Subject: Field robot for monitoring crop growth

Hello,

We are a small firm that builds field instruments to order, mostly for agricultural research stations. They now ask for a four-wheeled electric robot that drives astride wheat and records how it grows. We expect about ten a year, each set up for one customer's plots.

The crop is 400 to 600 mm tall when measured. Two active-light sensors, at least 500 mm apart, must read it at 730 and 810 nm from 400 to 600 mm above the canopy. Two passive light sensors belong out at the side, one facing the sky and one the crop. An HC-SR04 ultrasonic module (45 x 20 mm) looks ahead. The laptop measures 356 x 244 mm, 21 mm thick when shut, and must be usable on the machine. Payload is 15 kg: laptop 2, batteries 4, sensors and supports 9.

Plots differ, so wheel track must be adjustable from 1,050 to 1,250 mm by one person. The wheel lanes are 300 mm wide. It must pass a 2 m gate at any track and weigh no more than 90 kg with everything aboard.

It works at 0.1 to 0.3 m/s for 4 hours on a charge, on soil with slopes of 5 degrees and long swells 40 mm high. We want 48 V and 960 W of rated drive power. Expect dust, dew and mud; we stop for rain.

Anyone at either end must be able to stop it. It must then stay put, also without power, yet we must be able to wheel it away with flat batteries.

We have the usual machine shop with lathes, mills, saws, welding, sheet metal work and printers. Local suppliers offer castings, mouldings, forgings, extrusions, laser cutting, gears, springs, coatings and circuit boards.

Regards

---

## What the field asks of it

I take 70 kg for the machine and add the 9 kg of sensors and supports in full, so 79 kg or 775 N stands on four wheels. A 5 degree slope pulls with 775 x 0.0872 = 68 N. Dry soil, at a rolling resistance of 0.1, adds 78 N. The drive must therefore push with about 146 N.

The hardest load in normal work is a tyre that grips. I estimate 190 N on each driven wheel, which at a friction of 0.6 gives about 115 N at the ground, about a metre below the frame.

## A bridge over the wheat

A body on two side beams leaves the crop free. It is 980 mm wide and 870 mm long, in bolted 30 x 30 slotted profile. A welded frame would be stiffer, but each robot is set up for one customer's plots and the slots take sensors anywhere. Two cross rails, 1,500 mm long, rest on the beams.

At full track and height, a gripping tyre puts 115 N x 1,135 mm = 130 N m into the far rail. The wheel's weight adds about 55 N m. With a section of 27,500 mm⁴ that is about 100 MPa at the rail's key holes, where 6063-T6 yields at about 170. Fatigue at the holes has still to be worked out.

## One height is not enough

The sensors' windows lie 921 mm above the ground. A fixed height of 1,000 mm would just serve both a 400 and a 600 mm crop, with nothing left for swells. So every leg can be let down by 150 mm, in steps of 50.

Each leg hangs on a 22 mm shaft in a slit housing. A guide screw runs in the shaft's keyway, keeps the wheel straight, and is turned into an index hole at each step. Two screws then clamp the shaft. At full height the tyre's grip gives 115 x 1,030 mm = 118 N m at the housing's mouth, about 130 MPa beside the keyway. The shaft is quenched and tempered 42CrMo4. I estimate 240 MPa if a front wheel jams, still to be tested.

Each step takes a jack. If it slips while a leg's screws are slack, and nothing else bears the beam, that corner drops up to 150 mm and can crush a hand above the crown. So each beam has two aluminium seats underneath, with sockets for the 20 mm top of a stand. The jack lifts the corner by its clamped leg, the stand takes the beam, and only then are the screws slackened; the jack then moves only the leg. A tripod stand, adjustable from 900 to 1,100 mm, comes with each robot.

## Track by hand, without soft legs

Each beam slides on the rails by 75 mm inward and 150 mm outward, so the track runs from 950 to 1,400 mm. At each crossing a lever and a screw draw a steel bar onto the slot's lips, and two acetal keys keep the beam square.

The far wheels stand 300 mm behind their rail, so their side load twists the beam. Slotted 30 x 60 profile would match the body, but I estimate its torsion constant at only 35,000 mm⁴. A closed 40 x 60 x 3 tube has 284,000. Under 100 N at the ground, the 264 mm of beam behind the rail lets the tyre move 3 mm by twist, against 25 mm for the profile, at the lowest setting. Forks and joints add their own give.

## Steering by speed difference

Four fixed driven wheels would scrub sideways in every turn and load all the legs. I drive the two far wheels and put swivel castors under the two near, leading legs. The difference in wheel speed steers, and no steering motor is needed.

All four legs are dual-crown suspension forks with the same lowers. They spring 50 mm in and 30 mm out, which covers a 40 mm swell. A 3 mm wire spring of 24 coils gives about 2.75 N/mm. It is fitted 56 mm short of its free length at the near legs and 42 mm at the far ones, so it bears about 154 and 115 N.

A 200 x 50 pneumatic castor swings under the dropouts. It is small for a field, and that is the price of four like forks. Its drag on soil is to be tested; a larger wheel would need shorter near forks.

## Torque inside a narrow wheel

A gearbox beside the wheel would crowd the 300 mm lane, so motor and gears go into the hub, between dropouts 100 mm apart. The 500 mm tyre needs 73 N x 0.25 m = 18 N m. The 48 V, 10 A motor gives 0.4 N m per ampere, or 3.2 N m at 8 A. Driven directly it falls far short, and a simple planetary stage of about 4:1 gives only some 12 N m.

Stepped planets of 58 and 17 teeth, between a 25-tooth sun and a 100-tooth ring, give 13.6:1. At 92 % efficiency that makes 40 N m rated and 50 N m peak. The ring floats on rubber bushes so that the three planets share the load.

The peak reaction, 25 N m a side if both share it evenly, leaves through flats on the axle. Over 8 mm, of which the thread takes 2, I estimate a pressure of 570 MPa at the flats' edges, which would crush the aluminium dropout. A plate of 450 HB steel takes it and passes it on through four M4 screws, at about 390 N each. Play in the slots can load one side more, and that worst case must be calculated before release.

## Stopping, staying and being pushed

A spring-applied brake of 3.2 N m sits inside each stator. Through the gears it holds 44 N m, or 175 N at the tyre. Two latching buttons on the roof, towards either end, cut the contactor and both brakes' current.

For wheeling it dead, a held button feeds the brakes from eight AA cells of their own. Let go, it brakes again.

## Eyes, laptop and wiring

The light sensors hang 600 mm apart, ahead of the near rail. Their printed PA12 shells have separate chambers for the LED rows and the photodiodes. The passive pair sits on a short side boom. The laptop lies in foam in a lidded case on the roof.

Two 24 V, 10 Ah packs in series give 48 V and 480 Wh. Drivers, contactor and controller share a bought IP65 box. Each motor's 6 mm cable runs over the far rail and down the leg, with loops for track, height and suspension. A sealed connector on the beam lets the wheel come off.

## Ten a year

This volume pays for no moulds or dies. Profiles and tubes are sawn, and plates are cut by laser and folded. Crowns, arches and housings are milled, hubs and axles turned. Fork lowers are welded from turned and milled pieces that locate each other by lugs and tongues. Their bush seats are bored afterwards, since welding would pull them out of line. Bearings, brakes, dampers, drivers, ring gears, rims and tyres are bought.

## Putting it together and keeping it going

The body comes first, then the control box, tried on the bench, then the roof. The beams slide on from the sides and the forks enter their housings from below. Wheels and sensors follow. A driven wheel comes out after its nuts and torque plates. Packs charge in place.

## Check against the brief

- **Canopy distance:** met. 521 mm over a 400 mm crop at the lowest setting, 471 mm over 600 mm at the highest. The signal at 730 and 810 nm is to be tested.
- **Sensor spacing:** met, 600 mm.
- **Side, ahead and laptop fittings:** not met at the laptop, which stands too high to type on; all have their places, and the use of the rest is to be tested. At wide track the near left leg stands close to the downward passive sensor, and the body hides part of the sky from the upward one. The ultrasonic module looks out 6 mm beside a shaft housing. If this spoils the readings, the boom must be longer or higher and the module sit further inboard. The laptop's keys lie 1,350 to 1,500 mm above the ground, at shoulder height or above. Its case must go on a shelf at deck height, 270 mm lower, whose place and effect on the wheel loads have to be worked out. The keys then lie at 1,080 to 1,230 mm, and typing at full height must still be tried.
- **Track:** range met, 950 to 1,400 mm. Whether one person can push a beam against the tyres' grip is to be tested.
- **Lane:** met on a straight run, where leg and cable stay within 115 mm of the wheel's middle. A castor turned sideways reaches 145 mm, which leaves only 5 mm for steering errors and the legs' give, so turns within the lanes are to be tested, and the castor's trail shortened if they fail.
- **Gate:** met, about 1,720 mm at full track, or 1,780 mm with a castor turned sideways.
- **Mass:** 79 kg estimated, to be weighed.
- **Payload:** the 15 kg are in the loads above; the deck is to be tested under its share.
- **Speed:** 0.3 m/s met, at 69 degrees a second. At 0.1 the Hall sensors give the drivers about 52 steps a second, and even running is to be tested.
- **Drive rating:** not met in lasting use. Two motors of 480 W at 48 V and 10 A meet it by catalogue rating, but I count on only 8 A for lasting torque, so 2 x 48 x 8 = 768 W. Would that do, as 146 N at 0.3 m/s takes only 44 W?
- **Four hours:** to be tested. An estimated draw of 110 W gives 4.4 hours with new packs. Once age or cold leaves less than 440 Wh they fall short, so the draw must be measured and the packs' size settled on it.
- **Slope:** thrust and brakes suffice, with 2 x 40 / 0.25 = 320 N against 146 N and 350 N against 68 N; grip on soil is to be tested.
- **Swells:** met, 50 mm of inward travel.
- **Dust, dew and mud:** not met at the laptop, the rest to be tested. The control box is IP65, but the open laptop has no protection. It needs a clear film cover that can be typed through, and its cooling under it must be tested.
- **Stop and hold:** met by calculation. There is a button towards each end, and the brakes hold 350 N against 68 N on the slope; the tyres' grip is to be tested.
- **Wheel away:** the brakes can be released with flat packs; the push it takes, with the gears turning and the button held, is to be tested.

Weak spots remain. A castor climbs a square step of only about 23 mm on soil by my estimate, and higher ones need a ramp. Changing the height takes a jack and a stand on firm ground, and if the stand tips while a leg's screws are slack, that corner still drops. A catch must hold the shaft while they are slack. The model that follows has neither this catch nor the laptop's shelf and cover; these, the torque plates' worst case and your answer on the drive rating hold up its release. The long legs still give sideways, by an estimated 18 mm under 100 N at full track and height; whether they need thicker shafts has to be settled too.

design.py (build123d, millimetres) builds the pieces and their assembly, and ends with product, the parts list, where each made piece names the folder of its shop programs. Its other words: bodies: what moves as one, the first standing still; joins: how the copies of a body hold; joints: a tree, each at 0 in the pose drawn; stops: copies that meet at the end of a range; couples: gears, screws, belts and cables; rolls: how it runs on the floor; springs: their two ends; cables: drawn only; order: each copy with the way it comes from, and how far; show: about six seconds of the product at work; along: threaded on before the wire is fixed; carries: the load of its use; yearly: how many are made in a year; spec: the ratings, loads, sizes and flows of such a product; drives: what moves each axis; tools: tool points with their payload; tolerances: datums, sizes and fits that matter, by piece. Part 1 of 5:

FILE: design.py
"""Wheeled crop growth monitoring robot.

A body of slotted aluminium straddles the wheat on two beams whose track is set by hand. Each beam stands on two
dual-crown suspension forks: the far one carries a geared hub motor with a spring-applied brake, the near one a swivel castor.
x runs across the rows, the robot drives toward -y, z is up.
"""
import math
from functools import cache

from build123d import *


# ---------------------------------------------------------------- layout
TRACK, WHEELBASE = 1100, 1200
TRACK_IN, TRACK_OUT = 75, 150  # travel of each beam
LIFT, LIFT_STEP = 150, 50  # extra height that the vertical shafts give, and their index holes
BUMP, DROOP = 50, 30  # suspension travel from the loaded position
PRESS, SLIP = 0.04, 0.06  # on a shaft's diameter
RING_GRIP = 0.02  # a seat in aluminium is this much under its bearing
BOND = 0.1  # play of a seat for retaining compound
EDGE = 0.5  # lead-in chamfer
EDGE_BREAK = 0.3  # on the cut edges of pieces too large to tumble
PITCH = {3: 0.5, 4: 0.7, 5: 0.8, 6: 1, 8: 1.25, 10: 1.5, 12: 1.75}
CLEAR = {3: 3.4, 4: 4.5, 5: 5.5, 6: 6.6, 8: 9, 10: 11, 12: 13}
SUNK = {4: 9.2, 6: 13.8}  # countersinks for ISO 10642 heads
CLINCH_HOLE, STANDOFF_HOLE, GLAND_HOLE, GROMMET_HOLE, RIVET_HOLE = 5.4, 4.2, 12.3, 16, 3.1
PLUG_GROMMET_HOLE = 24  # its grommet passes a USB-A plug

# ---------------------------------------------------------------- body frame, 30 x 30 profile with slot 8
PROFILE, SLOT, LIP, SLOT_DEPTH, CAVITY, CORE = 30, 8.2, 2, 9, 16.5, 6.8
RAIL_L, FRAME_W, POST_L = 1500, 980, 240
RAIL_Z, NEAR_Y, BAY = 985, -540, 280
PORTAL_Y = [NEAR_Y + k * BAY for k in range(4)]
FAR_Y, BODY_Y = PORTAL_Y[-1], NEAR_Y + 1.5 * BAY
POST_X, TOP_Z = (FRAME_W - PROFILE) / 2, RAIL_Z + PROFILE + POST_L
STRINGER_L, BEARER_L, BODY_L = 3 * BAY - PROFILE, FRAME_W - 2 * PROFILE, 3 * BAY + PROFILE
RAIL_UNDER, DECK_Z, ROOF_Z = RAIL_Z - PROFILE / 2, RAIL_Z + PROFILE / 2, TOP_Z + PROFILE / 2
KEY_HOLE, END_THREAD = 7, 22  # the key reaches each end screw through the crossing profile
BRACKET, BRACKET_T, BRACKET_HOLE = 30, 4, 18
SHEET_T, PANEL_SCREW_X = 1.5, 300
DECK_TOP, ROOF_TOP = DECK_Z + SHEET_T, ROOF_Z + SHEET_T
DECK_GROMMETS, ROOF_GROMMET = [(-260, -430), (340, -430)], (-250, -200)
STOP_BUTTONS = [(-270, -490), (190, 240)]  # on the roof, beside the laptop and at the far end
STOP_HOLE, STOP_BLOCK_L = 22.3, 28  # IEC 60947-5-1 size 22
RELEASE_AT, RELEASE_CELLS_AT, RELEASE_SCREW_Y = (385, 240), (300, 150), 71  # the brake release's button on the roof and its battery under it
RELEASE_SCREWS = [(RELEASE_CELLS_AT[0], RELEASE_CELLS_AT[1] + s * RELEASE_SCREW_Y) for s in (-1, 1)]

# ---------------------------------------------------------------- beams and track slides
BEAM_W, BEAM_H, BEAM_WALL, BEAM_DRAIN = 40, 60, 3, 5
BEAM_FLANGE, BEAM_PLUG_T, BEAM_PLUG_PLAY, WELD_GROOVE = 6, 12, 0.4, 2.5  # a plug is welded into each end
END_SCREW_X, SCREW_ROW = 8.5, 18  # the screws in a beam's end and side stand so far above and below its middle
RIVET_NUT_D, RIVET_NUT_HEAD, RIVET_NUT_L = 9, 12, 11.5  # M6, countersunk, as set
STAND_Y, STAND_L, STAND_T, STAND_GRIP, STAND_SCREW_X, STAND_SOCKET = 240, 64, 14, 8, 22, (20.5, 10)  # seats under each beam, for the top of a stand
PLATE_T, PLATE_IN, PLATE_OUT, PLATE_W, PLATE_SCREW_Y = 8, 90, 35, 56, 11
CHEEK_T, CHEEK_H, GUSSET_T, GUSSET_TOE, GUSSET_R = 8, 58, 6, -70, 6  # down the beam's inboard side
LEVER_X, LEVER_OPEN, BAR_SCREW_X = -52, -90, 27  # a clamp on each side of the beam
SLIDE_KEY_X, SLIDE_KEY_L, SLIDE_KEY_W, SLIDE_KEY_T, SLIDE_KEY_SEAT = (-79, 10), 18, SLOT - 0.3, 5, 3.2
BAR_W, BAR_T, BAR_BEVEL, BAR_X, BAR_L = 15, 6, 3, -27, 122  # slot 8
BEAM_TOP = RAIL_UNDER - PLATE_T
BEAM_Z, BEAM_UNDER = BEAM_TOP - BEAM_H / 2, BEAM_TOP - BEAM_H
END_SCREWS = [(x, z) for x in (-END_SCREW_X, END_SCREW_X) for z in (-SCREW_ROW, SCREW_ROW)]

# ---------------------------------------------------------------- shaft housing, measured from the shaft's axis
SHAFT_D, SHAFT_TOP, SHAFT_TAPER = 22, 1170, 20
SHAFT_SLIP = 0.1  # in the open housing, with room for the shaft's coat
SHAFT_BORE, SHAFT_BORE_L = 13, 150  # lightens the lower end, where it is hardly bent
HOUSING_Z, HOUSING_H, HOUSING_W = 880, 120, 50
HOUSING_FRONT, HOUSING_BACK, RIB_FRONT, RIB_W, RIB_R, SLIT = 8, 14, 16, 28, 6, 1.5
HOUSING_SCREWS = [(x, z) for x in (-19, 19) for z in (15, 105)]
GUIDE_Z, KEYWAY_W, KEYWAY_DEPTH = 938, 5.2, 3
KEYWAY_BREAK = 0.6  # from the shaft's crest, which breaks the keyway's long edges by 0.2
INDEX_DEPTH, INDEX_OPEN = 2, 900  # holes in the keyway's floor, and the turn that draws the guide screw out of them
KEYWAY = (GUIDE_Z - HOUSING_Z - 10, GUIDE_Z - HOUSING_Z + LIFT)
WEEP_D, WEEP_Z = 3, KEYWAY[0] - 2  # drains the keyway at the lowest setting; at the others it ends below the housing
INDEX_Z = [GUIDE_Z - HOUSING_Z + lift for lift in range(0, LIFT + 1, LIFT_STEP)]
STIFFENER_T, STIFFENER_L, STIFFENER_TOE, TOE_SCREW_Y, END_SEAT, END_COUNTERBORE = 16, 76, 8, 78, 8.5, 14
TOE_Z = BEAM_UNDER - HOUSING_Z
BEAM_END = HOUSING_BACK + STIFFENER_T
BEAM_L = WHEELBASE - 2 * (BEAM_END + BEAM_FLANGE)

# ---------------------------------------------------------------- fork
LEG_X, TUBE_D, TUBE_BORE, TUBE_Z, TUBE_TOP = 63, 32, 29, 358, 870
CAP_THREAD, CAP_PITCH, CAP_THREAD_L, CAP_T, CAP_HOLE_R, SPANNER_HOLE = 30, 1, 12, 5, 11, 4
RELIEF_D, RELIEF_W = 28.4, 2  # behind each M30 x 1 thread
CROWN_T, CROWN_DROP, CROWN_BOSS, CROWN_RING, CROWN_ARM = 15, 10, 38, 40, 26
CROWN_BEND = (19, 43)  # the arms sweep down between these
EAR_W, EAR_Y, PINCH_Y, PINCH_SLIT = 18, 30, 23, 2.4
CROWN_Z = [680, HOUSING_Z - CROWN_T]
STEERER_D, STEERER_WALL = 26, 1.8
STEERER_L, SHAFT_FOOT = CROWN_Z[1] - CROWN_Z[0] - CROWN_T, CROWN_Z[0] - HOUSING_Z
STOP_RING_Z = 768
LOWER_Z, LOWER_TOP, LOWER_D, LOWER_COLLAR, LOWER_FOOT, LOWER_BORE, TAPER_Z = 285, 535, 44, 46, 39, 34, 450
WIPER_D, WIPER_L, BUSH_L, UPPER_BUSH_D, LOWER_BUSH_D = 40, 7, 15, 36, 35
UPPER_BUSH_Z, LOWER_BUSH_Z = LOWER_TOP - WIPER_L - BUSH_L, TUBE_Z + DROOP + 2  # as far apart as the tube's travel allows
BUSH_BORE, BUSH_WAY = TUBE_D + 0.1, LOWER_BUSH_D + 0.2
LUG_W, LUG_H, LUG_FLOOR, WELD_PLAY = 6, 3, 16.5, 0.1  # two lugs on the leg's foot clock its dropout for welding
ARCH_TOP, ARCH_H, ARCH_IN, ARCH_OUT, ARCH_BACK, ARCH_T = 620, 26, 41, 72, 38, 14
PAD_Z, PAD_H, PAD_Y, STUD_X, STUD_Z = 462, 26, 20.5, 40, 500  # welded from legs, arch and dropouts
ARCH_SEAT, ARCH_POCKET, HOSE_GUIDE_Z = (PAD_Z - WELD_PLAY, PAD_Z + PAD_H + WELD_PLAY), 6, 477
TONGUE_W, TONGUE_L, TONGUE_H = 5, 20, 1.2  # on each pad; they hold the legs parallel and at their spacing for welding
AXLE_Z, DROPOUT_GAP, BLADE_T, BLADE_Z, BLADE_EDGE, FOOT_Z, AXLE_FLATS = 250, 100, 7, 232, 4, 270, 10  # 100 mm front hub spacing
BUMPER_L, GUIDE_FLANGE, GUIDE_BORE, ROD_D, SEAT_T = 12, 3, 10.3, 10, 13
ROD_RELIEF, ROD_STUD, FOOT_THREAD, FOOT_COUNTERBORE = (6.2, 2.5), 20, 15, 11
GUIDE_BOTTOM = TUBE_Z - GUIDE_FLANGE
FOOT_TOP = GUIDE_BOTTOM - BUMP - BUMPER_L
FOOT_SEAT = FOOT_TOP - 14
ROD_TOP = TUBE_Z + CAP_THREAD_L + DROOP + BUMPER_L
SPRING_D, SPRING_WIRE, SPRING_COILS, SPRING_L = 26, 3, 24, 200
SPRING_FREE = {"Near spring": 256, "Far spring": 242}  # each bears its corner at the fitted length
SPRING_Z = ROD_TOP + SEAT_T
PLUNGER_TOP = TUBE_TOP + CAP_T - 25
DAMPER_TOP = 560

# ---------------------------------------------------------------- hub motor, along its axle from the wheel's middle
MODULE, SUN, PLANET, PINION, RING, BACKLASH = 1, 25, 58, 17, 100, 0.08  # stepped planets, 13.6 to 1
PLANET_R = MODULE * (SUN + PLANET) / 2
AXLE_D, AXLE_END, AXLE_THREAD, AXLE_PITCH, AXLE_BORE = 15, 82, 12, 1.25, 7
AXLE_WASHER_T = 1
TORQUE_PLATE_W, TORQUE_PLATE_H, TORQUE_PLATE_T, TORQUE_SCREWS = 36, 38, 8, [(x, y) for x in (-10.5, 10.5) for y in (-12, 12)]
TORQUE_SLOT, TORQUE_SLOT_R, DROPOUT_SLOT = (AXLE_FLATS + 0.05, 14), 3, AXLE_FLATS + 0.6
AXLE_RUN_OUT = DROPOUT_GAP / 2 + BLADE_T + TORQUE_PLATE_T - 2
AXLE_SHOULDER = DROPOUT_GAP / 2 - AXLE_WASHER_T
HUB_SEAT = 32 - RING_GRIP  # N7 for the turning outer ring of a 6002
HUB_BEARING_U, CABLE_SLOT, CABLE_SLOT_W, LEAD_NOTCH = 33, (-32.5, -22.5), 6.4, 9
CLIP_GROOVE, CLIP_W = (14.3, 1.1), 1  # diameter and width to DIN 471
SHIM_D, HUB_END_PLAY = 21, 0.1  # shim rings to DIN 988
STATOR_D, STATOR_BORE, STATOR_U, STACK, STATOR_SEAT, STATOR_YOKE, STATOR_LUG = 120, 80, -22, 12, 18, 89, 4
STATOR_SHOULDER, STATOR_HUB, STATOR_HUB_L = 87, 28, 8
TOOTH_W, COIL_T, AIR_GAP, MAGNET_T, MAGNET_GAP = 8, 3, 0.5, 2, 5
BRAKE_D, BRAKE_BORE, BRAKE_U, BRAKE_L, BRAKE_SCREW_R, BRAKE_THREAD, BRAKE_LEAD = 71, 36, -19, 16, 26, 7, (24, 9)
DISC_D, DISC_U, DISC_T = 60, -7, 2
HALL_U, HALL_D, HALL_BORE, HALL_SCREW_R, HALL_LEAD_X, BOARD_T = -30.5, 132, 64, 37, 50, 1.6
HALL_R = STATOR_D / 2 + AIR_GAP + MAGNET_T / 2
MAGNETS, MAGNET_D, BELL_D, BELL_U, WEB_U, BELL_TOP = 20, 132, 138, -24, 1.5, 4.5
ROTOR_BEARING_U, ROTOR_PILOT, ROTOR_SCREW_R, ROTOR_FLANGE_T = -12, 32, 21, 3.5
FINS, FIN_T, FIN_GROOVE, FIN_GAP = 3, 1.5, 2, 0.4  # a labyrinth between the rotor's bell and the shell
FIN_U = [BELL_TOP - FIN_T - k * (FIN_T + FIN_GROOVE) for k in range(FINS)]
ROTOR_HUB_D, ROTOR_FLATS, ROTOR_BORE, ROTOR_SEAT = 33, 30, 22, 23.99  # M7 for the turning outer rings of the 6802s
SUN_TOP, SUN_SEAT, SUN_BORE, SLEEVE_D, SLEEVE_BORE = 14, ROTOR_BORE + 0.05, 17.5, 17, 15.1
PLANET_U, PLANET_TOP, PINION_TOP, PLANET_FLOAT, TIMING_R, TIMING_D = 7, 13, 25, 0.2, 22, 3
SHANK_D, SHANK_FLAT, PLANET_BUSH_D, PLANET_BUSH_L, PIN_D, PIN_SEAT, PIN_HEAD, PIN_HEAD_T = 14, 6.3, 10, 8, 8, 7, 12, 1.5
CARRIER_U, CARRIER_T, CARRIER_D, CARRIER_HUB, CARRIER_HUB_U = PINION_TOP + PLANET_FLOAT, 6, 96, 28, 15
CARRIER_TOP = CARRIER_U + CARRIER_T
KEY, KEY_L, CARRIER_KEY_L, KEY_DEPTH, HUB_KEY_DEPTH = 5, 8, 12, 3, 2.3  # DIN 6885 form B
KEYS = [(side, AXLE_D, 22, CARRIER_KEY_L) for side in (1, -1)] + [(-1, STATOR_SEAT, STATOR_U + 3.4, KEY_L)]  # side, seat, middle, length
RING_D, RING_U, RING_TOP, RING_REGISTER, RING_SHOULDER, RING_SCREW_R, RING_THREAD = 130, 14.5, 24.5, 4, 106, 58.5, 7.5
RING_FLOAT, RING_END_PLAY, RING_BUSH_D, RING_BUSH_L, RING_BUSH_NIP = 0.3, 0.2, 8, 5.5, 0.2
RING_PIN_D, RING_PIN_L, RING_PIN_HEAD, RING_PIN_THREAD = 5, 6, (9, 4), 6  # shoulder screws
SHELL_BORE = 158
FIN_D = SHELL_BORE - 2 * FIN_GAP
SHELL_D, MOUTH_D, FLANGE_D, FLANGE_U, FLANGE_T, COVER_SCREW_R = 166, 176, 196, 22, 3, 83.5
MOUTH_U, HUB_WALL, HUB_THREAD, SEAL_D, SEAL_U, SEAL_W, BOSS_END = -16, 4, 10, 26, 43.2, 5, 48.5
ANVIL_BORE = 23  # the shoulder between bearing and seal passes a 15.2 x 20 press sleeve to the inner ring
SPOKE_PAIRS, SPOKE_D, SPOKE_HOLE, SPOKE_R, HUB_SPREAD, RIM_SPREAD, RIM_HOLE_U = 6, 2, 2.6, 92, 6, 15, 12
TYRE_D, TYRE_W = 500, 70
RIM_R, RIM_T, BEAD_R, RIM_TOP, RIM_W, STRIP_T = 166.5, 3, 177.5, 185.5, 52, 3  # ISO 5775 rim, 355 bead seat
NIPPLE_HOLE, NIPPLE_SINK, VALVE_HOLE, VALVE_ANGLE = 4.5, 9.5, 8.5, 37.5  # the valve stands midway between two nipples

# ---------------------------------------------------------------- castor
CASTOR_D, CASTOR_W, TRAIL, SPACER_L, SPACER_BORE = 200, 50, 45, 14, 12.2  # the largest wheel that swings under the dropouts
CASTOR_RIM, CASTOR_FLANGE, CASTOR_HUB_W, CASTOR_LIP, CASTOR_WELL, CASTOR_WELL_W = 94, 106, 36, 3, 80, 14  # rim for a 50-94 tyre
CASTOR_BOSS, CASTOR_BOSS_W, CASTOR_WEB, CASTOR_RIM_T, CASTOR_HOLE, CASTOR_HOLE_R = 38, 30, 5, 3.5, 16, 28
BRIDGE_H, TURRET_D, TURRET_H, BRIDGE_SCREW_Z, BRIDGE_THREAD = FOOT_Z - BLADE_Z, 42, 54, AXLE_Z + 1, 24
SWIVEL_SEAT, SWIVEL_SEAT_L, SWIVEL_BORE, KINGPIN_RELIEF = 32 - RING_GRIP, 9, 28, (9.6, 3)
YOKE_TOP, YOKE_T, YOKE_GAP, YOKE_HEAD, YOKE_HEAD_T, YOKE_HOLE = 222, 4, 58, (-24, 36), 5, 12.3
KINGPIN_SHOULDER = BLADE_Z + TURRET_H - YOKE_TOP - 1  # sunk, so that the nut clamps the inner rings and their spacer

# ---------------------------------------------------------------- power and control
PACK_X, PACK_Y, PACK_W, PACK_L, PACK_H, PACK_LID_Z = 166, -60, 152, 102, 166, 105
STRAP_W, STRAP_SCREW_X, TERMINAL_X, TERMINAL_Y = 25, 92, 48, -30
STRAP_PAD, STRAP_H = 3, PACK_H + 2  # the strap squeezes its pad by a third
TERMINAL_D, TERMINAL_H, PACK_PLUG_L, PACK_PLUG_Z, CHARGE_D, CHARGE_Z, CHARGE_NIP = 16, 10, 24, 9, 14, 143, 0.5
CONNECTOR_Y, CONNECTOR_D, CONNECTOR_L, CLIP_T, CLIP_DROP = 460, 16, 34, 1.6, 17
MOTOR_PLUG_D = 9.8  # passes the axle's nut, torque plate, washer, seal and bearing
BOX_Y, BOX_W, BOX_L, BOX_H, BOX_LINE = 160, 360, 180, 150, 72
BOX_T, BOX_RIM, BOX_COLUMN, BOX_SEAL, BOX_SEAL_NIP, BOX_LUG_X, BOX_LUG_Y = 3, 132, 16, 1.6, 0.6, 188, 60
COVER_SEAT, BOX_THREAD, MOUNT_Z, MOUNT_THREAD = 10, 12, 10, 8
COVER_HOLES = [(sx * (BOX_W / 2 - 7.5), sy * (BOX_L / 2 - 7.5)) for sx in (-1, 1) for sy in (-1, 1)]
MOUNT_HOLES, MOUNT_TOP = [(x, y) for x in (-160, 160) for y in (-62, 62)], MOUNT_Z + SHEET_T
FRONT_GLANDS = {"plus": (20, 116), "minus": (-115, 100), "brick": (-150, 62), "left sensor": (-115, 62), "right sensor": (115, 62), "sonar": (150, 62)}
MOTOR_GLANDS, STOP_GLAND, RELEASE_GLAND, SWITCH_AT, VENT_AT = [(-135, 84), (135, 84)], (10, 105), (47, 105), (-62, 105), (84, 105)
SWITCH_L, PANEL_FUSE_AT, PANEL_FUSE_L = 42, (-108, 112), 36
USB_AT, USB_D, USB_IN, USB_OUT = (-146, 100), 20, 16, 26
# Units on the mounting plate: place and half the distance of their two screws along y
UNITS = {"Motor driver": ([(-135, 0), (135, 0)], 60), "Converter": ([(-62, 46)], 32), "Return bar": ([(0, 46)], 32),
         "Contactor": ([(62, 46)], 32), "Fuse holder": ([(72, -42)], 34)}
CONTROLLER_AT, CONTROLLER_W, CONTROLLER_L, STANDOFF_H = (-22, -42), 124, 72, 10
CONTROLLER_PLUGS = {"left driver": (-40, -29), "left sensor": (-20, -29), "right sensor": (0, -29), "sonar": (20, -29), "right driver": (40, -29),
                    "supply": (-42, 31), "stop": (22, 29), "coil": (42, 29), "left brake": (54, 8), "right brake": (54, -6), "laptop": (-26, -3),
                    "release": (31, 8), "packs": (-53, 9)}
CONTROLLER_HOLES = [(sx * (CONTROLLER_W / 2 - 5), sy * (CONTROLLER_L / 2 - 5)) for sx in (-1, 1) for sy in (-1, 1)]
BRICK_AT, BRICK_SCREW_Y, EAR_T = (-406, -130), 38, 2

# ---------------------------------------------------------------- computer case
CASE_Y, CASE_W, CASE_L, CASE_H, LID_H, CASE_FOOT = -290, 430, 315, 95, 35, 4
CASE_SCREWS = [(x, y) for x in (-185, 185) for y in (-125, 125)]
ANGLE, ANGLE_RIVET, EDGING_T, EDGING_H = 20, 11, 1.2, 9
CORNER_CAP, CORNER_CAP_T, CAP_RIVET_Z, TOP_RIVET_Z = 24, 1, 14, CASE_H - 8
LATCH_X, LATCH_Z, HASP_Z, HANDLE_X, HANDLE_Z, HINGE_X = 145, 73, 17, 55, 61, 130
FITTING_RIVET, HINGE_RIVET, HINGE_OFFSET = 12.5, 20, 5
CASE_GROMMET = (90, 68)
FOAM_T, FOAM_W, FOAM_L = 20, CASE_W - 8, CASE_L - 8
LAPTOP_X, LAPTOP_W, LAPTOP_L, LAPTOP_T, SCREEN_T = 15, 356, 244, 14, 6
LAPTOP_Z = SHEET_T + 3 * FOAM_T
RECEIVER_Y, RECEIVER_L, RECEIVER_W, RECEIVER_T, USB_PLUG = 55, 44, 18, 9, (12, 12, 4.5)  # USB type A
WHIP_X, WHIP_Z, WHIP_D, WHIP_L = -38, 20, 8, 72  # the knuckle of its antenna, from the laptop's socket

# ---------------------------------------------------------------- sensors
SENSOR_X, SENSOR_Z, HEAD_W, HEAD_FAR, HEAD_NEAR, HEAD_TOP, HEAD_UNDER, SHELL_T = 300, 936, 140, 55, -45, 23, -15, 2.5
NECK_W, NECK_END, GRIP_Y, GRIP_ANGLE = 44, -72, -58, 20
GRIP_ROWS = [(-10, 38, 26), (20, 41, 32), (60, 43, 34), (110, 41, 32), (142, 37, 29)]  # along the grip, width, height
HEAD_SCREWS, GRIP_SCREWS, CELL_AT = [(x, y) for x in (-58, 58) for y in (-33, 43)], (22, 124), 36
HEAD_R, NECK_R, BEZEL_W, BEZEL_L, BEZEL_T, BEZEL_SINK, BEZEL_BEVEL = 16, 14, 96, 62, 1, 2, 5
BEZEL_Z = HEAD_TOP - BEZEL_SINK - BEZEL_T
SEAM_W, SEAM_T, CORD, CORD_GROOVE = 4.5, 3, 2, 1.4  # a flange inside each shell's edge; the sponge cord between them is squeezed by 30 %
RELIEF_HOLE, BREATHER_AT, BREATHER_HOLE = 6, (-45, 5), 2.5
OPTIC_Y, STRIP_Y, EYE_X, KEYS_Y, LEAD_X, DISPLAY_W, DISPLAY_L = 5, (-17, 27), 12, -50, 40, 68, 34
SENSOR_BOARD_Z, SENSOR_BOARD_W, SENSOR_BOARD_L = 5.6, 102, 76
WELL_W, WELL_L, WELL_WALL, EYE_D, EYE_ROOM, EYE_BORE, GASKET_T = 54.4, 10.4, 1.8, 13, 9.6, 5, 1.5
WELL_TOP = SENSOR_BOARD_Z - BOARD_T - 1  # the board squeezes the gaskets by a third
SENSOR_PLUGS = {"lead": (-41, 16), "cell": (-41, -16), "display": (41, 16), "keys": (41, -16)}
SENSOR_BOARD_HOLES = [(x, y) for x in (-46, 46) for y in (-33, 33)]
CRADLE_T, CRADLE_SCREW_X, CRADLE_SCREWS = 3, 60, [(-10, 9), (10, 9)]
SENSOR_AHEAD = 67  # of the rail, so that the display is read from above and a key reaches the cradle's screws from below
INSERT_D, INSERT_L = 5, 6  # heat-set, M4
BOOM_X, BOOM_L, BOOM_T, SKY_X, CANOPY_X, NODE_X = -810, 250, 5, -900, -862, -716
BOOM_SCREW, NODE_SCREW, NODE_EAR = 9, 21, 1.5
ANTENNA_AT, SMA_D, SMA_PITCH, SMA_L = (-29, -9), 6.35, 25.4 / 36, 6  # SMA jack, 1/4-36 UNS
RADIOMETER_D, RADIOMETER_H, RADIOMETER_CAP, RADIOMETER_LEAD = 34, 46, 38, 22
RADIOMETER_THREAD, LEAD_HOLE, DETECTOR_BORE, DETECTOR_Z, CAP_SKIRT = 10, 3.5, 22, 17, 8
DIFFUSER_D, DIFFUSER_T, DIFFUSER_PROUD = 34, 3, 1
CAP_SEAL, CAP_GLAND, CAP_LEDGE = (24, 2.5), 2, 4  # the O-ring, the height it is squeezed to, and the diffuser's seat above the body
RADIOMETER_TOP = RADIOMETER_H - DIFFUSER_T - CAP_LEDGE
RADIOMETER_NECK = RADIOMETER_TOP - CAP_SKIRT
TIE_X, TIE_W, TIE_T, BOOM_LEAD_D = (-825, -800), 3.6, 1, 3
SONAR_X, SONAR_Z, SONAR_W, SONAR_H, SONAR_EYE, SONAR_HOLES = -52, -23, 45, 20, 13, [(-20.5, -8), (20.5, 8)]  # HC-SR04
HOLDER_T, HOLDER_SCREWS, SONAR_STANDOFF, HOOD_T, HOOD_L = 3, [(-56, -18), (-42, -18)], 6, 2, 20

UP, DOWN, RIGHT, LEFT, FAR, NEAR = (0, 0, 1), (0, 0, -1), (1, 0, 0), (-1, 0, 0), (0, 1, 0), (0, -1, 0)
BOTTOM = (Align.CENTER, Align.CENTER, Align.MIN)
CUT = Mode.SUBTRACT


# ================================================================ sketches and features
def at(x, y, z, normal=UP, along=None):
    """A place whose z axis is normal and whose x axis is along."""
    along = along or (FAR if abs(Vector(normal).X) > 0.99 else RIGHT)
    return Location(Plane((x, y, z), along, normal))


def outline(*corners, on=Plane.XY):
    """A closed sketch through corners (u, v). A third number rounds that corner, or chamfers it if negative."""
    with BuildSketch(on) as sketch:
        Polygon(*[corner[:2] for corner in corners], align=None)
        for u, v, size in (corner for corner in corners if len(corner) > 2):
            vertex = sketch.vertices().sort_by_distance((u, v, 0))[0]
            fillet(vertex, size) if size > 0 else chamfer(vertex, -size)
    return sketch.sketch


def turned(*corners, mode=Mode.ADD):
    """Revolves the half section (radius, z) about Z."""
    revolve(outline(*corners, on=Plane.XZ), Axis.Z, mode=mode)


def block(x0, x1, y0, y1, z0, z1, radius=0, mode=Mode.ADD):
    """A block between these faces; radius rounds its upright edges."""
    corners = [(x, y, radius) if radius else (x, y) for x, y in ((x0, y0), (x1, y0), (x1, y1), (x0, y1))]
    extrude(outline(*corners, on=Plane.XY.offset(z0)), z1 - z0, dir=UP, mode=mode)


def boss(places, d, height, mode=Mode.ADD):
    with Locations(*places):
        Cylinder(d / 2, height, align=BOTTOM, mode=mode)


def drill(places, d, depth, point=False):
    """Holes that enter at each place against its z axis; point leaves the drill's cone under them."""
    with Locations(*places):
        Cylinder(d / 2, depth, align=(Align.CENTER, Align.CENTER, Align.MAX), mode=CUT)
    if point:
        with Locations(*[place * Pos(0, 0, -depth) * Rot(180, 0, 0) for place in places]):
            Cone(d / 2, 0, 0.3 * d, align=BOTTOM, mode=CUT)


def tap(places, m, depth):
    """Blind metric threads, drilled three pitches deeper."""
    drill(places, m, depth)
    drill(places, m - PITCH[m], depth + 3 * PITCH[m], point=True)


def countersink(places, d):
    with Locations(*[place * Rot(180, 0, 0) for place in places]):
        Cone(d / 2, 0, d / 2, align=BOTTOM, mode=CUT)


def on_circle(radius, count, z, normal=UP, start=0):
    return [Rot(0, 0, start + 360 * k / count) * at(radius, 0, z, normal) for k in range(count)]


def raised(places, height):
    return [place * Pos(0, 0, height) for place in places]


def channel(width, height, t, on):
    """A folded U with inside radius t, standing on v = 0."""
    w = width / 2
    return outline((-w, height), (-w, 0, 2 * t), (w, 0, 2 * t), (w, height), (w - t, height), (w - t, t, t), (t - w, t, t), (t - w, height), on=on)


def tray(width, length, side_h, end_h):
    """A sheet folded up on four sides, with relieved corners: the sides stand at +-x, the ends at +-y."""
    relief = 2 * SHEET_T + 1
    extrude(channel(width, side_h, SHEET_T, Plane.XZ), length / 2 - relief, both=True)
    extrude(channel(length, end_h, SHEET_T, Plane.YZ), width / 2 - relief, both=True)


def slotted_section():
    """The 30 series profile."""
    face, floor, shoulder = PROFILE / 2, PROFILE / 2 - SLOT_DEPTH, 9.8
    half = [(SLOT / 2, face), (SLOT / 2, face - LIP), (CAVITY / 2, face - LIP), (CAVITY / 2, shoulder), (CAVITY / 2 - shoulder + floor, floor)]
    slot = outline(*half, *[(-u, v) for u, v in reversed(half)])
    with BuildSketch() as section:
        RectangleRounded(PROFILE, PROFILE, 2)
        add([Rot(0, 0, turn) * slot for turn in (-90, 0, 90, 180)], mode=CUT)
        Circle(CORE / 2, mode=CUT)
        with GridLocations(23.2, 23.2, 2, 2):
            Circle(2.1, mode=CUT)
    return section.sketch


def gear_section(teeth, tip, root, thicker):
    """Involute teeth of 20 degrees between two radii, one on +x; thicker is added to each at the pitch circle."""
    pitch = MODULE * teeth / 2
    base = pitch * math.cos(math.radians(20))
    involute = lambda r: math.tan(a := math.acos(base / max(r, base))) - a
    half = lambda r: (math.pi * MODULE / 2 + thicker) / (2 * pitch) + involute(pitch) - involute(r)
    polar = lambda r, angle: (r * math.cos(angle), r * math.sin(angle))
    foot, step, edges = max(root, base), 2 * math.pi / teeth, []
    radii = (foot, (foot + tip) / 2, tip)
    for middle in (k * step for k in range(teeth)):
        for side in (-1, 1):
            edges.append(Edge.make_three_point_arc(*[polar(r, middle + side * half(r)) for r in radii]))
            if foot > root:
                edges.append(Edge.make_line(*[polar(r, middle + side * half(r)) for r in (root, foot)]))
        edges.append(Edge.make_three_point_arc(*[polar(tip, middle + side * half(tip)) for side in (-1, 0, 1)]))
        edges.append(Edge.make_three_point_arc(*[polar(root, middle + a) for a in (half(root), step / 2, step - half(root))]))
    return Face(Wire(edges))


def spur_section(teeth):
    return gear_section(teeth, MODULE * (teeth / 2 + 1), MODULE * (teeth / 2 - 1.25), -BACKLASH)


def ring_gaps():
    """What is cut out of the ring gear; a tooth of the ring stands on +x. Its tips are short, to clear the pinions' roots."""
    return gear_section(RING, MODULE * (RING / 2 + 1.25), MODULE * (RING / 2 - 0.85), BACKLASH).rotate(Axis.Z, 180 / RING)


# ================================================================ body frame
RAIL_KEY_HOLES = [place for x in (-POST_X, POST_X) for place in (at(x, PROFILE / 2, 0, FAR), at(x, 0, PROFILE / 2))]
STRINGER_KEY_HOLES = [at(0, s * BAY / 2, PROFILE / 2) for s in (-1, 1)]
STRINGER_ENDS = [at(0, s * STRINGER_L / 2, 0, (0, s, 0)) for s in (-1, 1)]
POST_ENDS = [at(0, 0, s * POST_L / 2, (0, 0, s)) for s in (-1, 1)]


def make_rail(length):
    with BuildPart() as rail:
        extrude(Plane.YZ * slotted_section(), length / 2, both=True)
        drill(RAIL_KEY_HOLES, KEY_HOLE, PROFILE)
    return rail.part


def make_cross_rail():
    return make_rail(RAIL_L)


def make_top_rail():
    return make_rail(FRAME_W)


def make_stringer():
    with BuildPart() as stringer:
        extrude(Plane.XZ * slotted_section(), STRINGER_L / 2, both=True)
        drill(STRINGER_ENDS, 8, END_THREAD)
        drill(STRINGER_KEY_HOLES, KEY_HOLE, PROFILE)
    return stringer.part


def make_bearer():
    with BuildPart() as bearer:
        extrude(Plane.YZ * slotted_section(), BEARER_L / 2, both=True)
    return bearer.part


def make_post():
    with BuildPart() as post:
        extrude(slotted_section(), POST_L / 2, both=True)
        drill(POST_ENDS, 8, END_THREAD)
    return post.part


def cover_section():
    """A strip that snaps in behind the slot's lips, flush with the face."""
    half = [(SLOT / 2, 0), (SLOT / 2, -LIP), (SLOT / 2 + 0.4, -LIP), (SLOT / 2 + 0.4, -LIP - 0.3), (SLOT / 2 - 0.2, -5), (SLOT / 2 - 1, -5), (SLOT / 2 - 1, -1)]
    return outline(*half, *[(-u, v) for u, v in reversed(half)])


def make_slot_cover(length):
    with BuildPart() as cover:
        extrude(Plane.YZ * cover_section(), length / 2, both=True)
    return cover.part


def make_rail_cover():
    return make_slot_cover(FRAME_W - 2)


def make_post_cover():
    return make_slot_cover(POST_L - 2)


def make_end_cap():
    with BuildPart() as cap:
        block(-PROFILE / 2, PROFILE / 2, -PROFILE / 2, PROFILE / 2, 0, 3, radius=2)
        chamfer(cap.faces().sort_by(Axis.Z)[-1].edges(), 1)
        turned((0, 0), (CORE / 2 + PRESS, 0), (CORE / 2 + PRESS, -8, -0.8), (0, -8))
    return cap.part


def make_corner_bracket():
    with BuildPart() as bracket:
        extrude(outline((0, 0), (BRACKET, 0), (BRACKET, BRACKET_T), (BRACKET_T, BRACKET), (0, BRACKET), on=Plane.XZ), 14, both=True)
        block(BRACKET_T, BRACKET, -11, 11, BRACKET_T, BRACKET, mode=CUT)
        drill([at(BRACKET_HOLE, 0, BRACKET_T), at(BRACKET_T, 0, BRACKET_HOLE, RIGHT)], CLEAR[6], BRACKET_T)
    return bracket.part


def make_hammer_nut():
    """Drops into a slot 8 along x and turns a quarter; z = 0 is the profile's face."""
    with BuildPart() as nut:
        turned((3, -0.5), (3.9, -0.5), (3.9, -LIP), (7.75, -LIP), (7.75, -4.6), (5.2, -7), (3, -7))
        block(-3.95, 3.95, -8, 8, -8, 0, mode=Mode.INTERSECT)
    return nut.part


PANEL_SCREWS = [(x, y) for x in (-PANEL_SCREW_X, PANEL_SCREW_X) for y in PORTAL_Y]
UNIT_SCREWS = [(x, y + s * half) for places, half in UNITS.values() for x, y in places for s in (-1, 1)]
STRAP_SCREWS = [(sx * PACK_X + s * STRAP_SCREW_X, PACK_Y) for sx in (-1, 1) for s in (-1, 1)]
BRICK_SCREWS = [(BRICK_AT[0], BRICK_AT[1] + s * BRICK_SCREW_Y) for s in (-1, 1)]
BOX_LUGS = [(x, y) for x in (-BOX_LUG_X, BOX_LUG_X) for y in (-BOX_LUG_Y, BOX_LUG_Y)]
DECK_NUTS = [(x, y + BOX_Y) for x, y in BOX_LUGS] + STRAP_SCREWS + BRICK_SCREWS


def make_deck():
    width = BEARER_L - 4
    with BuildPart() as deck:
        block(-width / 2, width / 2, -BODY_L / 2, BODY_L / 2, 0, SHEET_T)
        for x, y in ((s * BEARER_L / 2, y - BODY_Y) for s in (-1, 1) for y in PORTAL_Y):  # round the corner brackets
            block(x - BRACKET - 2, x + BRACKET + 2, y - 17, y + 17, 0, SHEET_T, radius=2, mode=CUT)
        chamfer(deck.faces().filter_by(Plane.XY).edges(), EDGE_BREAK)
        for places, d in ((PANEL_SCREWS, CLEAR[6]), (DECK_NUTS, CLINCH_HOLE), (DECK_GROMMETS, GROMMET_HOLE)):
            drill([at(x, y - BODY_Y, SHEET_T) for x, y in places], d, SHEET_T)
    return deck.part


def make_roof():
    with BuildPart() as roof:
        block(-FRAME_W / 2, FRAME_W / 2, -BODY_L / 2, BODY_L / 2, 0, SHEET_T, radius=3)
        chamfer(roof.faces().filter_by(Plane.XY).edges(), EDGE_BREAK)
        screws = PANEL_SCREWS + [(x, y + CASE_Y) for x, y in CASE_SCREWS]
        drill([at(x, y - BODY_Y, SHEET_T) for x, y in screws], CLEAR[6], SHEET_T)
        drill([at(ROOF_GROMMET[0], ROOF_GROMMET[1] - BODY_Y, SHEET_T)], PLUG_GROMMET_HOLE, SHEET_T)
        drill([at(x, y - BODY_Y, SHEET_T) for x, y in (*STOP_BUTTONS, RELEASE_AT)], STOP_HOLE, SHEET_T)
        drill([at(x, y - BODY_Y, SHEET_T) for x, y in RELEASE_SCREWS], CLEAR[4], SHEET_T)
    return roof.part


# ================================================================ beams, track slides and shaft housings
def beam_nuts(inboard):
    """Where a beam has its rivet nuts, from its middle; inboard is the side, 1 or -1, that faces the body."""
    side, rows = inboard * BEAM_W / 2, [rail + s * PLATE_SCREW_Y for rail in (NEAR_Y, FAR_Y) for s in (-1, 1)]
    return [*[at(0, y, BEAM_H / 2) for y in rows], *[at(side, y, z, (inboard, 0, 0)) for y in rows for z in (-SCREW_ROW, SCREW_ROW)],
            *[at(0, s * (WHEELBASE / 2 - TOE_SCREW_Y), -BEAM_H / 2, DOWN) for s in (-1, 1)], at(side, CONNECTOR_Y, SCREW_ROW, (inboard, 0, 0)),
            *[at(0, s * STAND_Y + t * STAND_SCREW_X, -BEAM_H / 2, DOWN) for s in (-1, 1) for t in (-1, 1)]]


BEAM_DRAINS = [at(0, s * (BEAM_L / 2 - STIFFENER_L), -BEAM_H / 2, DOWN) for s in (-1, 1)]


def make_beam(inboard):
    with BuildPart() as beam:
        with BuildSketch(Plane.XZ):
            Rectangle(BEAM_W, BEAM_H)
            Rectangle(BEAM_W - 2 * BEAM_WALL, BEAM_H - 2 * BEAM_WALL, mode=CUT)
        extrude(amount=BEAM_L / 2, both=True)
        drill(beam_nuts(inboard), RIVET_NUT_D, BEAM_WALL)
        countersink(beam_nuts(inboard), RIVET_NUT_HEAD)
        drill(BEAM_DRAINS, BEAM_DRAIN, BEAM_WALL)
    return beam.part


def make_left_beam():
    return make_beam(1)


def make_right_beam():
    return make_beam(-1)


PLUG_THREADS = [at(x, y, 0) for x, y in END_SCREWS]


def make_beam_plug():
    """z = 0 bears on the stiffener. The groove behind the flange takes the weld, which is dressed flush."""
    w, h = ((size - BEAM_PLUG_PLAY) / 2 - BEAM_WALL for size in (BEAM_W, BEAM_H))
    with BuildPart() as plug:
        block(-BEAM_W / 2, BEAM_W / 2, -BEAM_H / 2, BEAM_H / 2, -BEAM_FLANGE, 0)
        chamfer(plug.faces().sort_by(Axis.Z)[0].edges(), WELD_GROOVE)
        block(-w, w, -h, h, -BEAM_PLUG_T, -BEAM_FLANGE, radius=2)
        drill(PLUG_THREADS, 8, BEAM_PLUG_T)
    return plug.part


def make_stand_seat():
    """z = 0 is the beam's underside, x runs along the beam. The socket keeps the beam on its stand while a leg is loose."""
    screws = [at(s * STAND_SCREW_X, 0, STAND_T) for s in (-1, 1)]
    with BuildPart() as seat:
        block(-STAND_L / 2, STAND_L / 2, -BEAM_W / 2, BEAM_W / 2, 0, STAND_T, radius=4)
        drill([at(0, 0, STAND_T)], *STAND_SOCKET)
        drill(screws, CLEAR[6], STAND_T)
        drill(screws, FOOT_COUNTERBORE, STAND_T - STAND_GRIP)
    return seat.part


def make_rivet_nut():
    """As set in the beam's wall, whose face is z = 0."""
    r, head, under = RIVET_NUT_D / 2, RIVET_NUT_HEAD / 2, -BEAM_WALL - 2
    with BuildPart() as nut:
        turned((3.5, 0), (head, 0), (r, r - head), (r, -BEAM_WALL), (head, -BEAM_WALL, 0.8), (head, under, 0.8), (r, under), (r, -RIVET_NUT_L),
               (3, -RIVET_NUT_L), (3, under), (3.5, under))
    return nut.part


CHEEK_SCREWS = [at(-BEAM_W / 2, y, BEAM_Z + z - RAIL_UNDER, LEFT) for y in (-PLATE_SCREW_Y, PLATE_SCREW_Y) for z in (-SCREW_ROW, SCREW_ROW)]
HOLDER_THREADS = [at(x, -PLATE_W / 2, z, NEAR) for x, z in HOLDER_SCREWS]


def make_track_plate():
    """z = 0 is the rail's underside, -x is inboard. A cheek with two gussets takes the leg's sideways moment from the beam's side."""
    side, back, foot, inner = -BEAM_W / 2, -BEAM_W / 2 - CHEEK_T, -PLATE_T - CHEEK_H, PLATE_W / 2 - GUSSET_T
    with BuildPart() as plate:
        block(-PLATE_IN, PLATE_OUT, -PLATE_W / 2, PLATE_W / 2, -PLATE_T, 0, radius=4)
        extrude(outline((side, -PLATE_T), (side, foot), (back, foot), (GUSSET_TOE, -PLATE_T - 6), (GUSSET_TOE, -PLATE_T), on=Plane.XZ), PLATE_W / 2, both=True)
        block(-PLATE_IN, back, -inner, inner, foot, -PLATE_T, radius=GUSSET_R + 0.2, mode=CUT)
        with BuildSketch():
            with Locations(*[(x, 0) for x in SLIDE_KEY_X]):
                SlotOverall(SLIDE_KEY_L + 0.1, SLIDE_KEY_W + 0.1)
        extrude(amount=-SLIDE_KEY_SEAT, mode=CUT)
        screws = [at(0, y, 0) for y in (-PLATE_SCREW_Y, PLATE_SCREW_Y)]
        drill(screws + [at(x, 0, 0) for x in (LEVER_X, BAR_SCREW_X)], CLEAR[6], PLATE_T)
        countersink(screws, SUNK[6])
        drill(raised(CHEEK_SCREWS, CHEEK_T), CLEAR[6], CHEEK_T)
        drill(HOLDER_THREADS, 4, GUSSET_T)
    return plate.part


def make_slide_key():
    """Runs between the slot's lips; the two of a plate hold the beam square to the rail."""
    with BuildPart() as key:
        with BuildSketch():
            SlotOverall(SLIDE_KEY_L, SLIDE_KEY_W)
        extrude(amount=SLIDE_KEY_T)
    return key.part


def make_slide_bar():
    """Fills a slot 8 behind its lips; the lever and the bar screw draw it down onto them."""
    w = BAR_W / 2
    with BuildPart() as bar:
        extrude(outline((-w, 0), (w, 0), (w, BAR_T, -BAR_BEVEL), (-w, BAR_T, -BAR_BEVEL), on=Plane.YZ.offset(BAR_X)), BAR_L / 2, both=True)
        drill([at(x, 0, BAR_T) for x in (LEVER_X, BAR_SCREW_X)], 6, BAR_T)
    return bar.part


def make_clamp_lever():
    with BuildPart() as lever:
        turned((0, 16), (3, 16, -0.6), (3, 0), (8, 0), (8, -26), (9, -28), (9, -44, 4), (0, -44))
        extrude(outline((0, -30), (-54, -53, 3), (-57, -62, 3), (0, -42), on=Plane.XZ), 5, both=True)
    return lever.part


BEAM_SCREWS = [at(x, HOUSING_BACK, BEAM_Z + z - HOUSING_Z, NEAR) for x, z in END_SCREWS]


def make_stiffener():
    """Ties the shaft housing to the beam's end and underside; the shaft stands at the origin, the beam runs to +y."""
    toe = HOUSING_BACK + STIFFENER_L
    with BuildPart() as stiffener:
        side = outline((HOUSING_BACK, 0), (BEAM_END + 8, 0, 8), (TOE_SCREW_Y - 12, TOE_Z - STIFFENER_TOE, 8), (toe, TOE_Z - STIFFENER_TOE, 3),
                       (toe, TOE_Z), (BEAM_END, TOE_Z), (BEAM_END, HOUSING_H, -6), (HOUSING_BACK, HOUSING_H), on=Plane.YZ)
        extrude(side, HOUSING_W / 2, both=True)
        drill(BEAM_SCREWS, CLEAR[8], STIFFENER_T)
        drill(BEAM_SCREWS, END_COUNTERBORE, END_SEAT)
        low, high = ([at(x, HOUSING_BACK, z, NEAR) for x, z in HOUSING_SCREWS if (z < TOE_Z) == below] for below in (True, False))
        tap(low, 5, STIFFENER_T)
        drill(high, 5, STIFFENER_T)
        drill([at(0, TOE_SCREW_Y, TOE_Z)], CLEAR[6], STIFFENER_TOE)
    return stiffener.part


def make_shaft_housing():
    w, rib = HOUSING_W / 2, RIB_W / 2
    with BuildPart() as housing:
        extrude(outline((-w, HOUSING_BACK), (-w, -HOUSING_FRONT), (-rib, -HOUSING_FRONT), (-rib, -RIB_FRONT, RIB_R), (rib, -RIB_FRONT, RIB_R),
                        (rib, -HOUSING_FRONT), (w, -HOUSING_FRONT), (w, HOUSING_BACK)), HOUSING_H, dir=UP)
        drill([at(0, 0, HOUSING_H)], SHAFT_D, HOUSING_H)
        countersink([at(0, 0, HOUSING_H), at(0, 0, 0, DOWN)], SHAFT_D + 2 * EDGE)
        block(0, w, -SLIT / 2, SLIT / 2, 0, HOUSING_H, mode=CUT)
        drill([at(x, -HOUSING_FRONT, z, NEAR) for x, z in HOUSING_SCREWS], CLEAR[5], HOUSING_FRONT + HOUSING_BACK)
        drill([at(0, -RIB_FRONT, GUIDE_Z - HOUSING_Z, NEAR)], 5, RIB_FRONT)
        drill([at(0, -RIB_FRONT, WEEP_Z, NEAR)], WEEP_D, RIB_FRONT)
    return housing.part


CROWN_KEY = at(0, KEY_DEPTH - SHAFT_D / 2, SHAFT_FOOT + CROWN_T / 2, NEAR, UP)

def make_vertical_shaft():
    """Runs through both crowns without a shoulder; z = 0 is the top of the upper one. The keyway's upper end stops the lift.
    The seat of the crown's key lies in line with the keyway, which sets the wheel straight. It is plated, and fitted with waterproof grease."""
    r, seat, top = (SHAFT_D - SHAFT_SLIP) / 2, (SHAFT_D + PRESS) / 2, SHAFT_TOP - HOUSING_Z
    with BuildPart() as shaft:
        turned((0, SHAFT_FOOT), (seat, SHAFT_FOOT, -EDGE), (seat, -1), (r, 0), (r, top - SHAFT_TAPER), (r - 2, top, 2), (0, top))
        drill([at(0, 0, SHAFT_FOOT, DOWN)], SHAFT_BORE, SHAFT_BORE_L, point=True)
        countersink([at(0, 0, SHAFT_FOOT, DOWN)], SHAFT_BORE + 2 * EDGE)
        with BuildSketch(Plane.XZ.offset(SHAFT_D / 2)):
            SlotCenterPoint((0, sum(KEYWAY) / 2), (0, KEYWAY[1]), KEYWAY_W)
        extrude(amount=-KEYWAY_DEPTH, mode=CUT)
        with BuildSketch(Plane.XZ.offset(SHAFT_D / 2)):
            SlotCenterPoint((0, sum(KEYWAY) / 2), (0, KEYWAY[1]), KEYWAY_W + 2 * KEYWAY_BREAK)
        extrude(amount=-KEYWAY_BREAK, taper=45, mode=CUT)
        drill([at(0, KEYWAY_DEPTH - SHAFT_D / 2, z, NEAR) for z in INDEX_Z], KEYWAY_W, INDEX_DEPTH)
        with BuildSketch(Plane(CROWN_KEY)):
            SlotCenterToCenter(KEY_L, KEY)
        extrude(amount=KEY, mode=CUT)
    return shaft.part


# ================================================================ upper fork
def make_steerer():
    """Lies round the vertical shaft and spaces the crowns."""
    return make_ring(STEERER_D - 2 * STEERER_WALL, STEERER_D, STEERER_L)


def crown_line(z):
    """The crown's upper or lower face seen from the front, at height z in the middle."""
    a, b = CROWN_BEND
    with BuildLine() as line:
        Line((-a, z), (a, z))
        for s in (-1, 1):
            first = TangentArc((s * a, z), (s * (a + b) / 2, z - CROWN_DROP / 2), tangent=(s, 0))
            TangentArc(first @ 1, (s * b, z - CROWN_DROP), tangent=first % 1)
            Line((s * b, z - CROWN_DROP), (s * 100, z - CROWN_DROP))
    return line.edges()


def crown_side():
    with BuildSketch(Plane.XZ) as side:
        with BuildLine():
            add(crown_line(0) + crown_line(CROWN_T))
            for s in (-1, 1):
                Line((s * 100, -CROWN_DROP), (s * 100, CROWN_T - CROWN_DROP))
        make_face()
    return side.sketch


def crown_plan():
    with BuildSketch() as plan:
        Circle(CROWN_BOSS / 2)
        Rectangle(2 * LEG_X, CROWN_ARM)
        with Locations((-LEG_X, 0), (LEG_X, 0)):
            Circle(CROWN_RING / 2)
            Rectangle(EAR_W, EAR_Y, align=(Align.CENTER, Align.MIN))
        fillet([v for v in plan.vertices() if abs(abs(v.Y) - CROWN_ARM / 2) < 0.01], 8)
        fillet([v for v in plan.vertices() if abs(abs(abs(v.X) - LEG_X) - EAR_W / 2) < 0.01 and 0 < v.Y < EAR_Y - 1], 3.2)
        fillet([v for v in plan.vertices() if v.Y > EAR_Y - 0.01], 2)
    return plan.sketch


CROWN_EARS = [at(s * (LEG_X + EAR_W / 2), PINCH_Y, CROWN_T / 2 - CROWN_DROP, (s, 0, 0)) for s in (-1, 1)]


def make_crown():
    """Upper and lower crown alike; z = 0 is the underside of the middle boss."""
    with BuildPart() as crown:
        extrude(crown_side(), EAR_Y + 5, both=True)
        extrude(crown_plan(), 2 * CROWN_T, both=True, mode=Mode.INTERSECT)
        drill([at(0, 0, CROWN_T)], SHAFT_D, CROWN_T)
        block(-KEY / 2, KEY / 2, -SHAFT_D / 2 - HUB_KEY_DEPTH, 0, 0, CROWN_T, mode=CUT)
        for s in (-1, 1):
            drill([at(s * LEG_X, 0, CROWN_T - CROWN_DROP)], TUBE_D, CROWN_T)
            countersink([at(s * LEG_X, 0, CROWN_T - CROWN_DROP), at(s * LEG_X, 0, -CROWN_DROP, DOWN)], TUBE_D + 2 * EDGE)
            block(s * LEG_X - PINCH_SLIT / 2, s * LEG_X + PINCH_SLIT / 2, 0, EAR_Y, -CROWN_DROP, CROWN_T, mode=CUT)
        drill(CROWN_EARS, 5, EAR_W)
        drill(CROWN_EARS, CLEAR[5], EAR_W / 2)
    return crown.part


def make_upper_tube():
    r, bore, thread, top = (TUBE_D - SLIP) / 2, TUBE_BORE / 2, CAP_THREAD / 2, TUBE_TOP - TUBE_Z
    run = CAP_THREAD_L + 2
    with BuildPart() as tube:
        turned((thread, 0), (r, 0, -0.4), (r, top, -0.4), (thread, top), (thread, top - run), (bore, top - run), (bore, run), (thread, run))
    return tube.part


def plug_section(flange_d, flange_t, bore):
    """A flanged M30 x 1 plug whose thread points down from z = 0."""
    thread, relief = CAP_THREAD / 2, RELIEF_D / 2
    return [(bore / 2, flange_t), (flange_d / 2, flange_t, -0.8), (flange_d / 2, 0), (relief, 0), (relief, -RELIEF_W), (thread, -RELIEF_W),
            (thread, -CAP_THREAD_L, -0.8), (bore / 2, -CAP_THREAD_L)]


def spanner_holes(z):
    return on_circle(CAP_HOLE_R, 2, z, start=90)


def make_top_cap():
    with BuildPart() as cap:
        turned(*plug_section(TUBE_D + 2, CAP_T, 8))
        drill(spanner_holes(CAP_T), SPANNER_HOLE, SPANNER_HOLE, point=True)
    return cap.part


def make_rod_guide():
    with BuildPart() as guide:
        turned(*plug_section(TUBE_D - 0.4, GUIDE_FLANGE, GUIDE_BORE))
        drill(spanner_holes(GUIDE_FLANGE), SPANNER_HOLE, SPANNER_HOLE, point=True)
    return guide.part


def make_spring_rod():
    r, top, (neck, relief) = ROD_D / 2, ROD_TOP - FOOT_TOP, ROD_RELIEF
    with BuildPart() as rod:
        turned((0, 0), (r, 0, -EDGE), (r, top), (neck / 2, top), (neck / 2, top + relief), (4, top + relief), (4, top + ROD_STUD, -0.9), (0, top + ROD_STUD))
        tap([at(0, 0, 0, DOWN)], 6, FOOT_THREAD)
    return rod.part


def make_spring_seat():
    r, spigot = TUBE_BORE / 2 - 0.4, SPRING_D / 2 - SPRING_WIRE - 0.3
    with BuildPart() as seat:
        turned((4, 0), (r, 0, -EDGE), (r, SEAT_T, -EDGE), (spigot, SEAT_T), (spigot, SEAT_T + 9, -1), (4, SEAT_T + 9))
    return seat.part


def make_spring():
    with BuildPart() as spring:
        turned((SPRING_D / 2 - SPRING_WIRE, 0), (SPRING_D / 2, 0), (SPRING_D / 2, SPRING_L), (SPRING_D / 2 - SPRING_WIRE, SPRING_L))
    return spring.part


def make_plunger():
    """Passes the preload screw's push down to the spring."""
    r, spigot, top = TUBE_BORE / 2 - 0.5, SPRING_D / 2 - SPRING_WIRE - 0.3, PLUNGER_TOP - SPRING_Z - SPRING_L
    with BuildPart() as plunger:
        turned((0, -12), (spigot, -12, -1), (spigot, 0), (r, 0, -EDGE), (r, top, -1), (0, top))
    return plunger.part


def make_ring(bore, d, height, edge=0):
    corner = (-edge,) if edge else ()
    with BuildPart() as ring:
        turned((bore / 2, 0), (d / 2, 0, *corner), (d / 2, height, *corner), (bore / 2, height))
    return ring.part


def make_damper_body():
    with BuildPart() as body:
        turned((0, 0), (9, 0), (9, 8), (11, 10), (11, DAMPER_TOP - FOOT_TOP, -1), (0, DAMPER_TOP - FOOT_TOP))
        drill([at(0, 0, DAMPER_TOP - FOOT_TOP)], 8.1, 160)
        drill([at(0, 0, 0, DOWN)], 6, 16)
    return body.part


def make_damper_rod():
    """z = 0 is the shoulder under the top cap."""
    low = DAMPER_TOP - 90 - (TUBE_TOP - CAP_THREAD_L)
    with BuildPart() as rod:
        turned((0, low), (4, low), (4, -8), (7, -8), (7, 0), (4, 0), (4, 16, -0.6), (0, 16))
    return rod.part


# ================================================================ lower fork
def make_lower_leg():
    z = lambda height: height - LOWER_Z
    top, collar, r, lower_top = z(LOWER_TOP), LOWER_COLLAR / 2, LOWER_D / 2, z(LOWER_BUSH_Z + BUSH_L)
    with BuildPart() as leg:
        turned((LOWER_BORE / 2, -LUG_H), (LOWER_FOOT / 2, -LUG_H), (LOWER_FOOT / 2, 0), (r, z(TAPER_Z)), (r, top - 24), (collar, top - 18), (collar, top, -0.8),
               (WIPER_D / 2, top, -EDGE), (WIPER_D / 2, top - WIPER_L), (UPPER_BUSH_D / 2, top - WIPER_L, -0.3), (UPPER_BUSH_D / 2, z(UPPER_BUSH_Z)),
               (BUSH_WAY / 2, z(UPPER_BUSH_Z)), (BUSH_WAY / 2, lower_top + 1), (LOWER_BUSH_D / 2, lower_top), (LOWER_BUSH_D / 2, z(LOWER_BUSH_Z)),
               (LOWER_BORE / 2, z(LOWER_BUSH_Z)))
        for s in (-1, 1):
            block(-r, r, s * LUG_W / 2, s * r, -LUG_H, 0, mode=CUT)
        block(-r, r, PAD_Y, r + 1, *map(z, ARCH_SEAT), mode=CUT)
        with BuildSketch(Plane(at(0, PAD_Y, z(PAD_Z + PAD_H / 2), FAR, UP))):
            SlotOverall(TONGUE_L + WELD_PLAY, TONGUE_W + WELD_PLAY)
        extrude(amount=-TONGUE_H - WELD_PLAY, mode=CUT)
    return leg.part


def make_bush(bore, d, length):
    """A rolled steel bush with a lining of bronze and PTFE, as fitted."""
    with BuildPart() as bush:
        turned((bore / 2, 0, -0.2), (d / 2, 0, -0.4), (d / 2, length, -0.4), (bore / 2, length, -0.2))
    return bush.part


def make_wiper():
    r = TUBE_D / 2 - 0.6
    with BuildPart() as wiper:
        turned((r + 1.5, 0), (WIPER_D / 2, 0), (WIPER_D / 2, WIPER_L), (WIPER_D / 2 + 1.5, WIPER_L), (WIPER_D / 2 + 1.5, WIPER_L + 2),
               (r + 1, WIPER_L + 6), (r, WIPER_L + 6), (r, WIPER_L + 3), (r + 1.5, WIPER_L))
    return wiper.part


BLADE_THREADS = [at(DROPOUT_GAP / 2 + BLADE_T - LEG_X, y, z, RIGHT) for y, z in TORQUE_SCREWS]
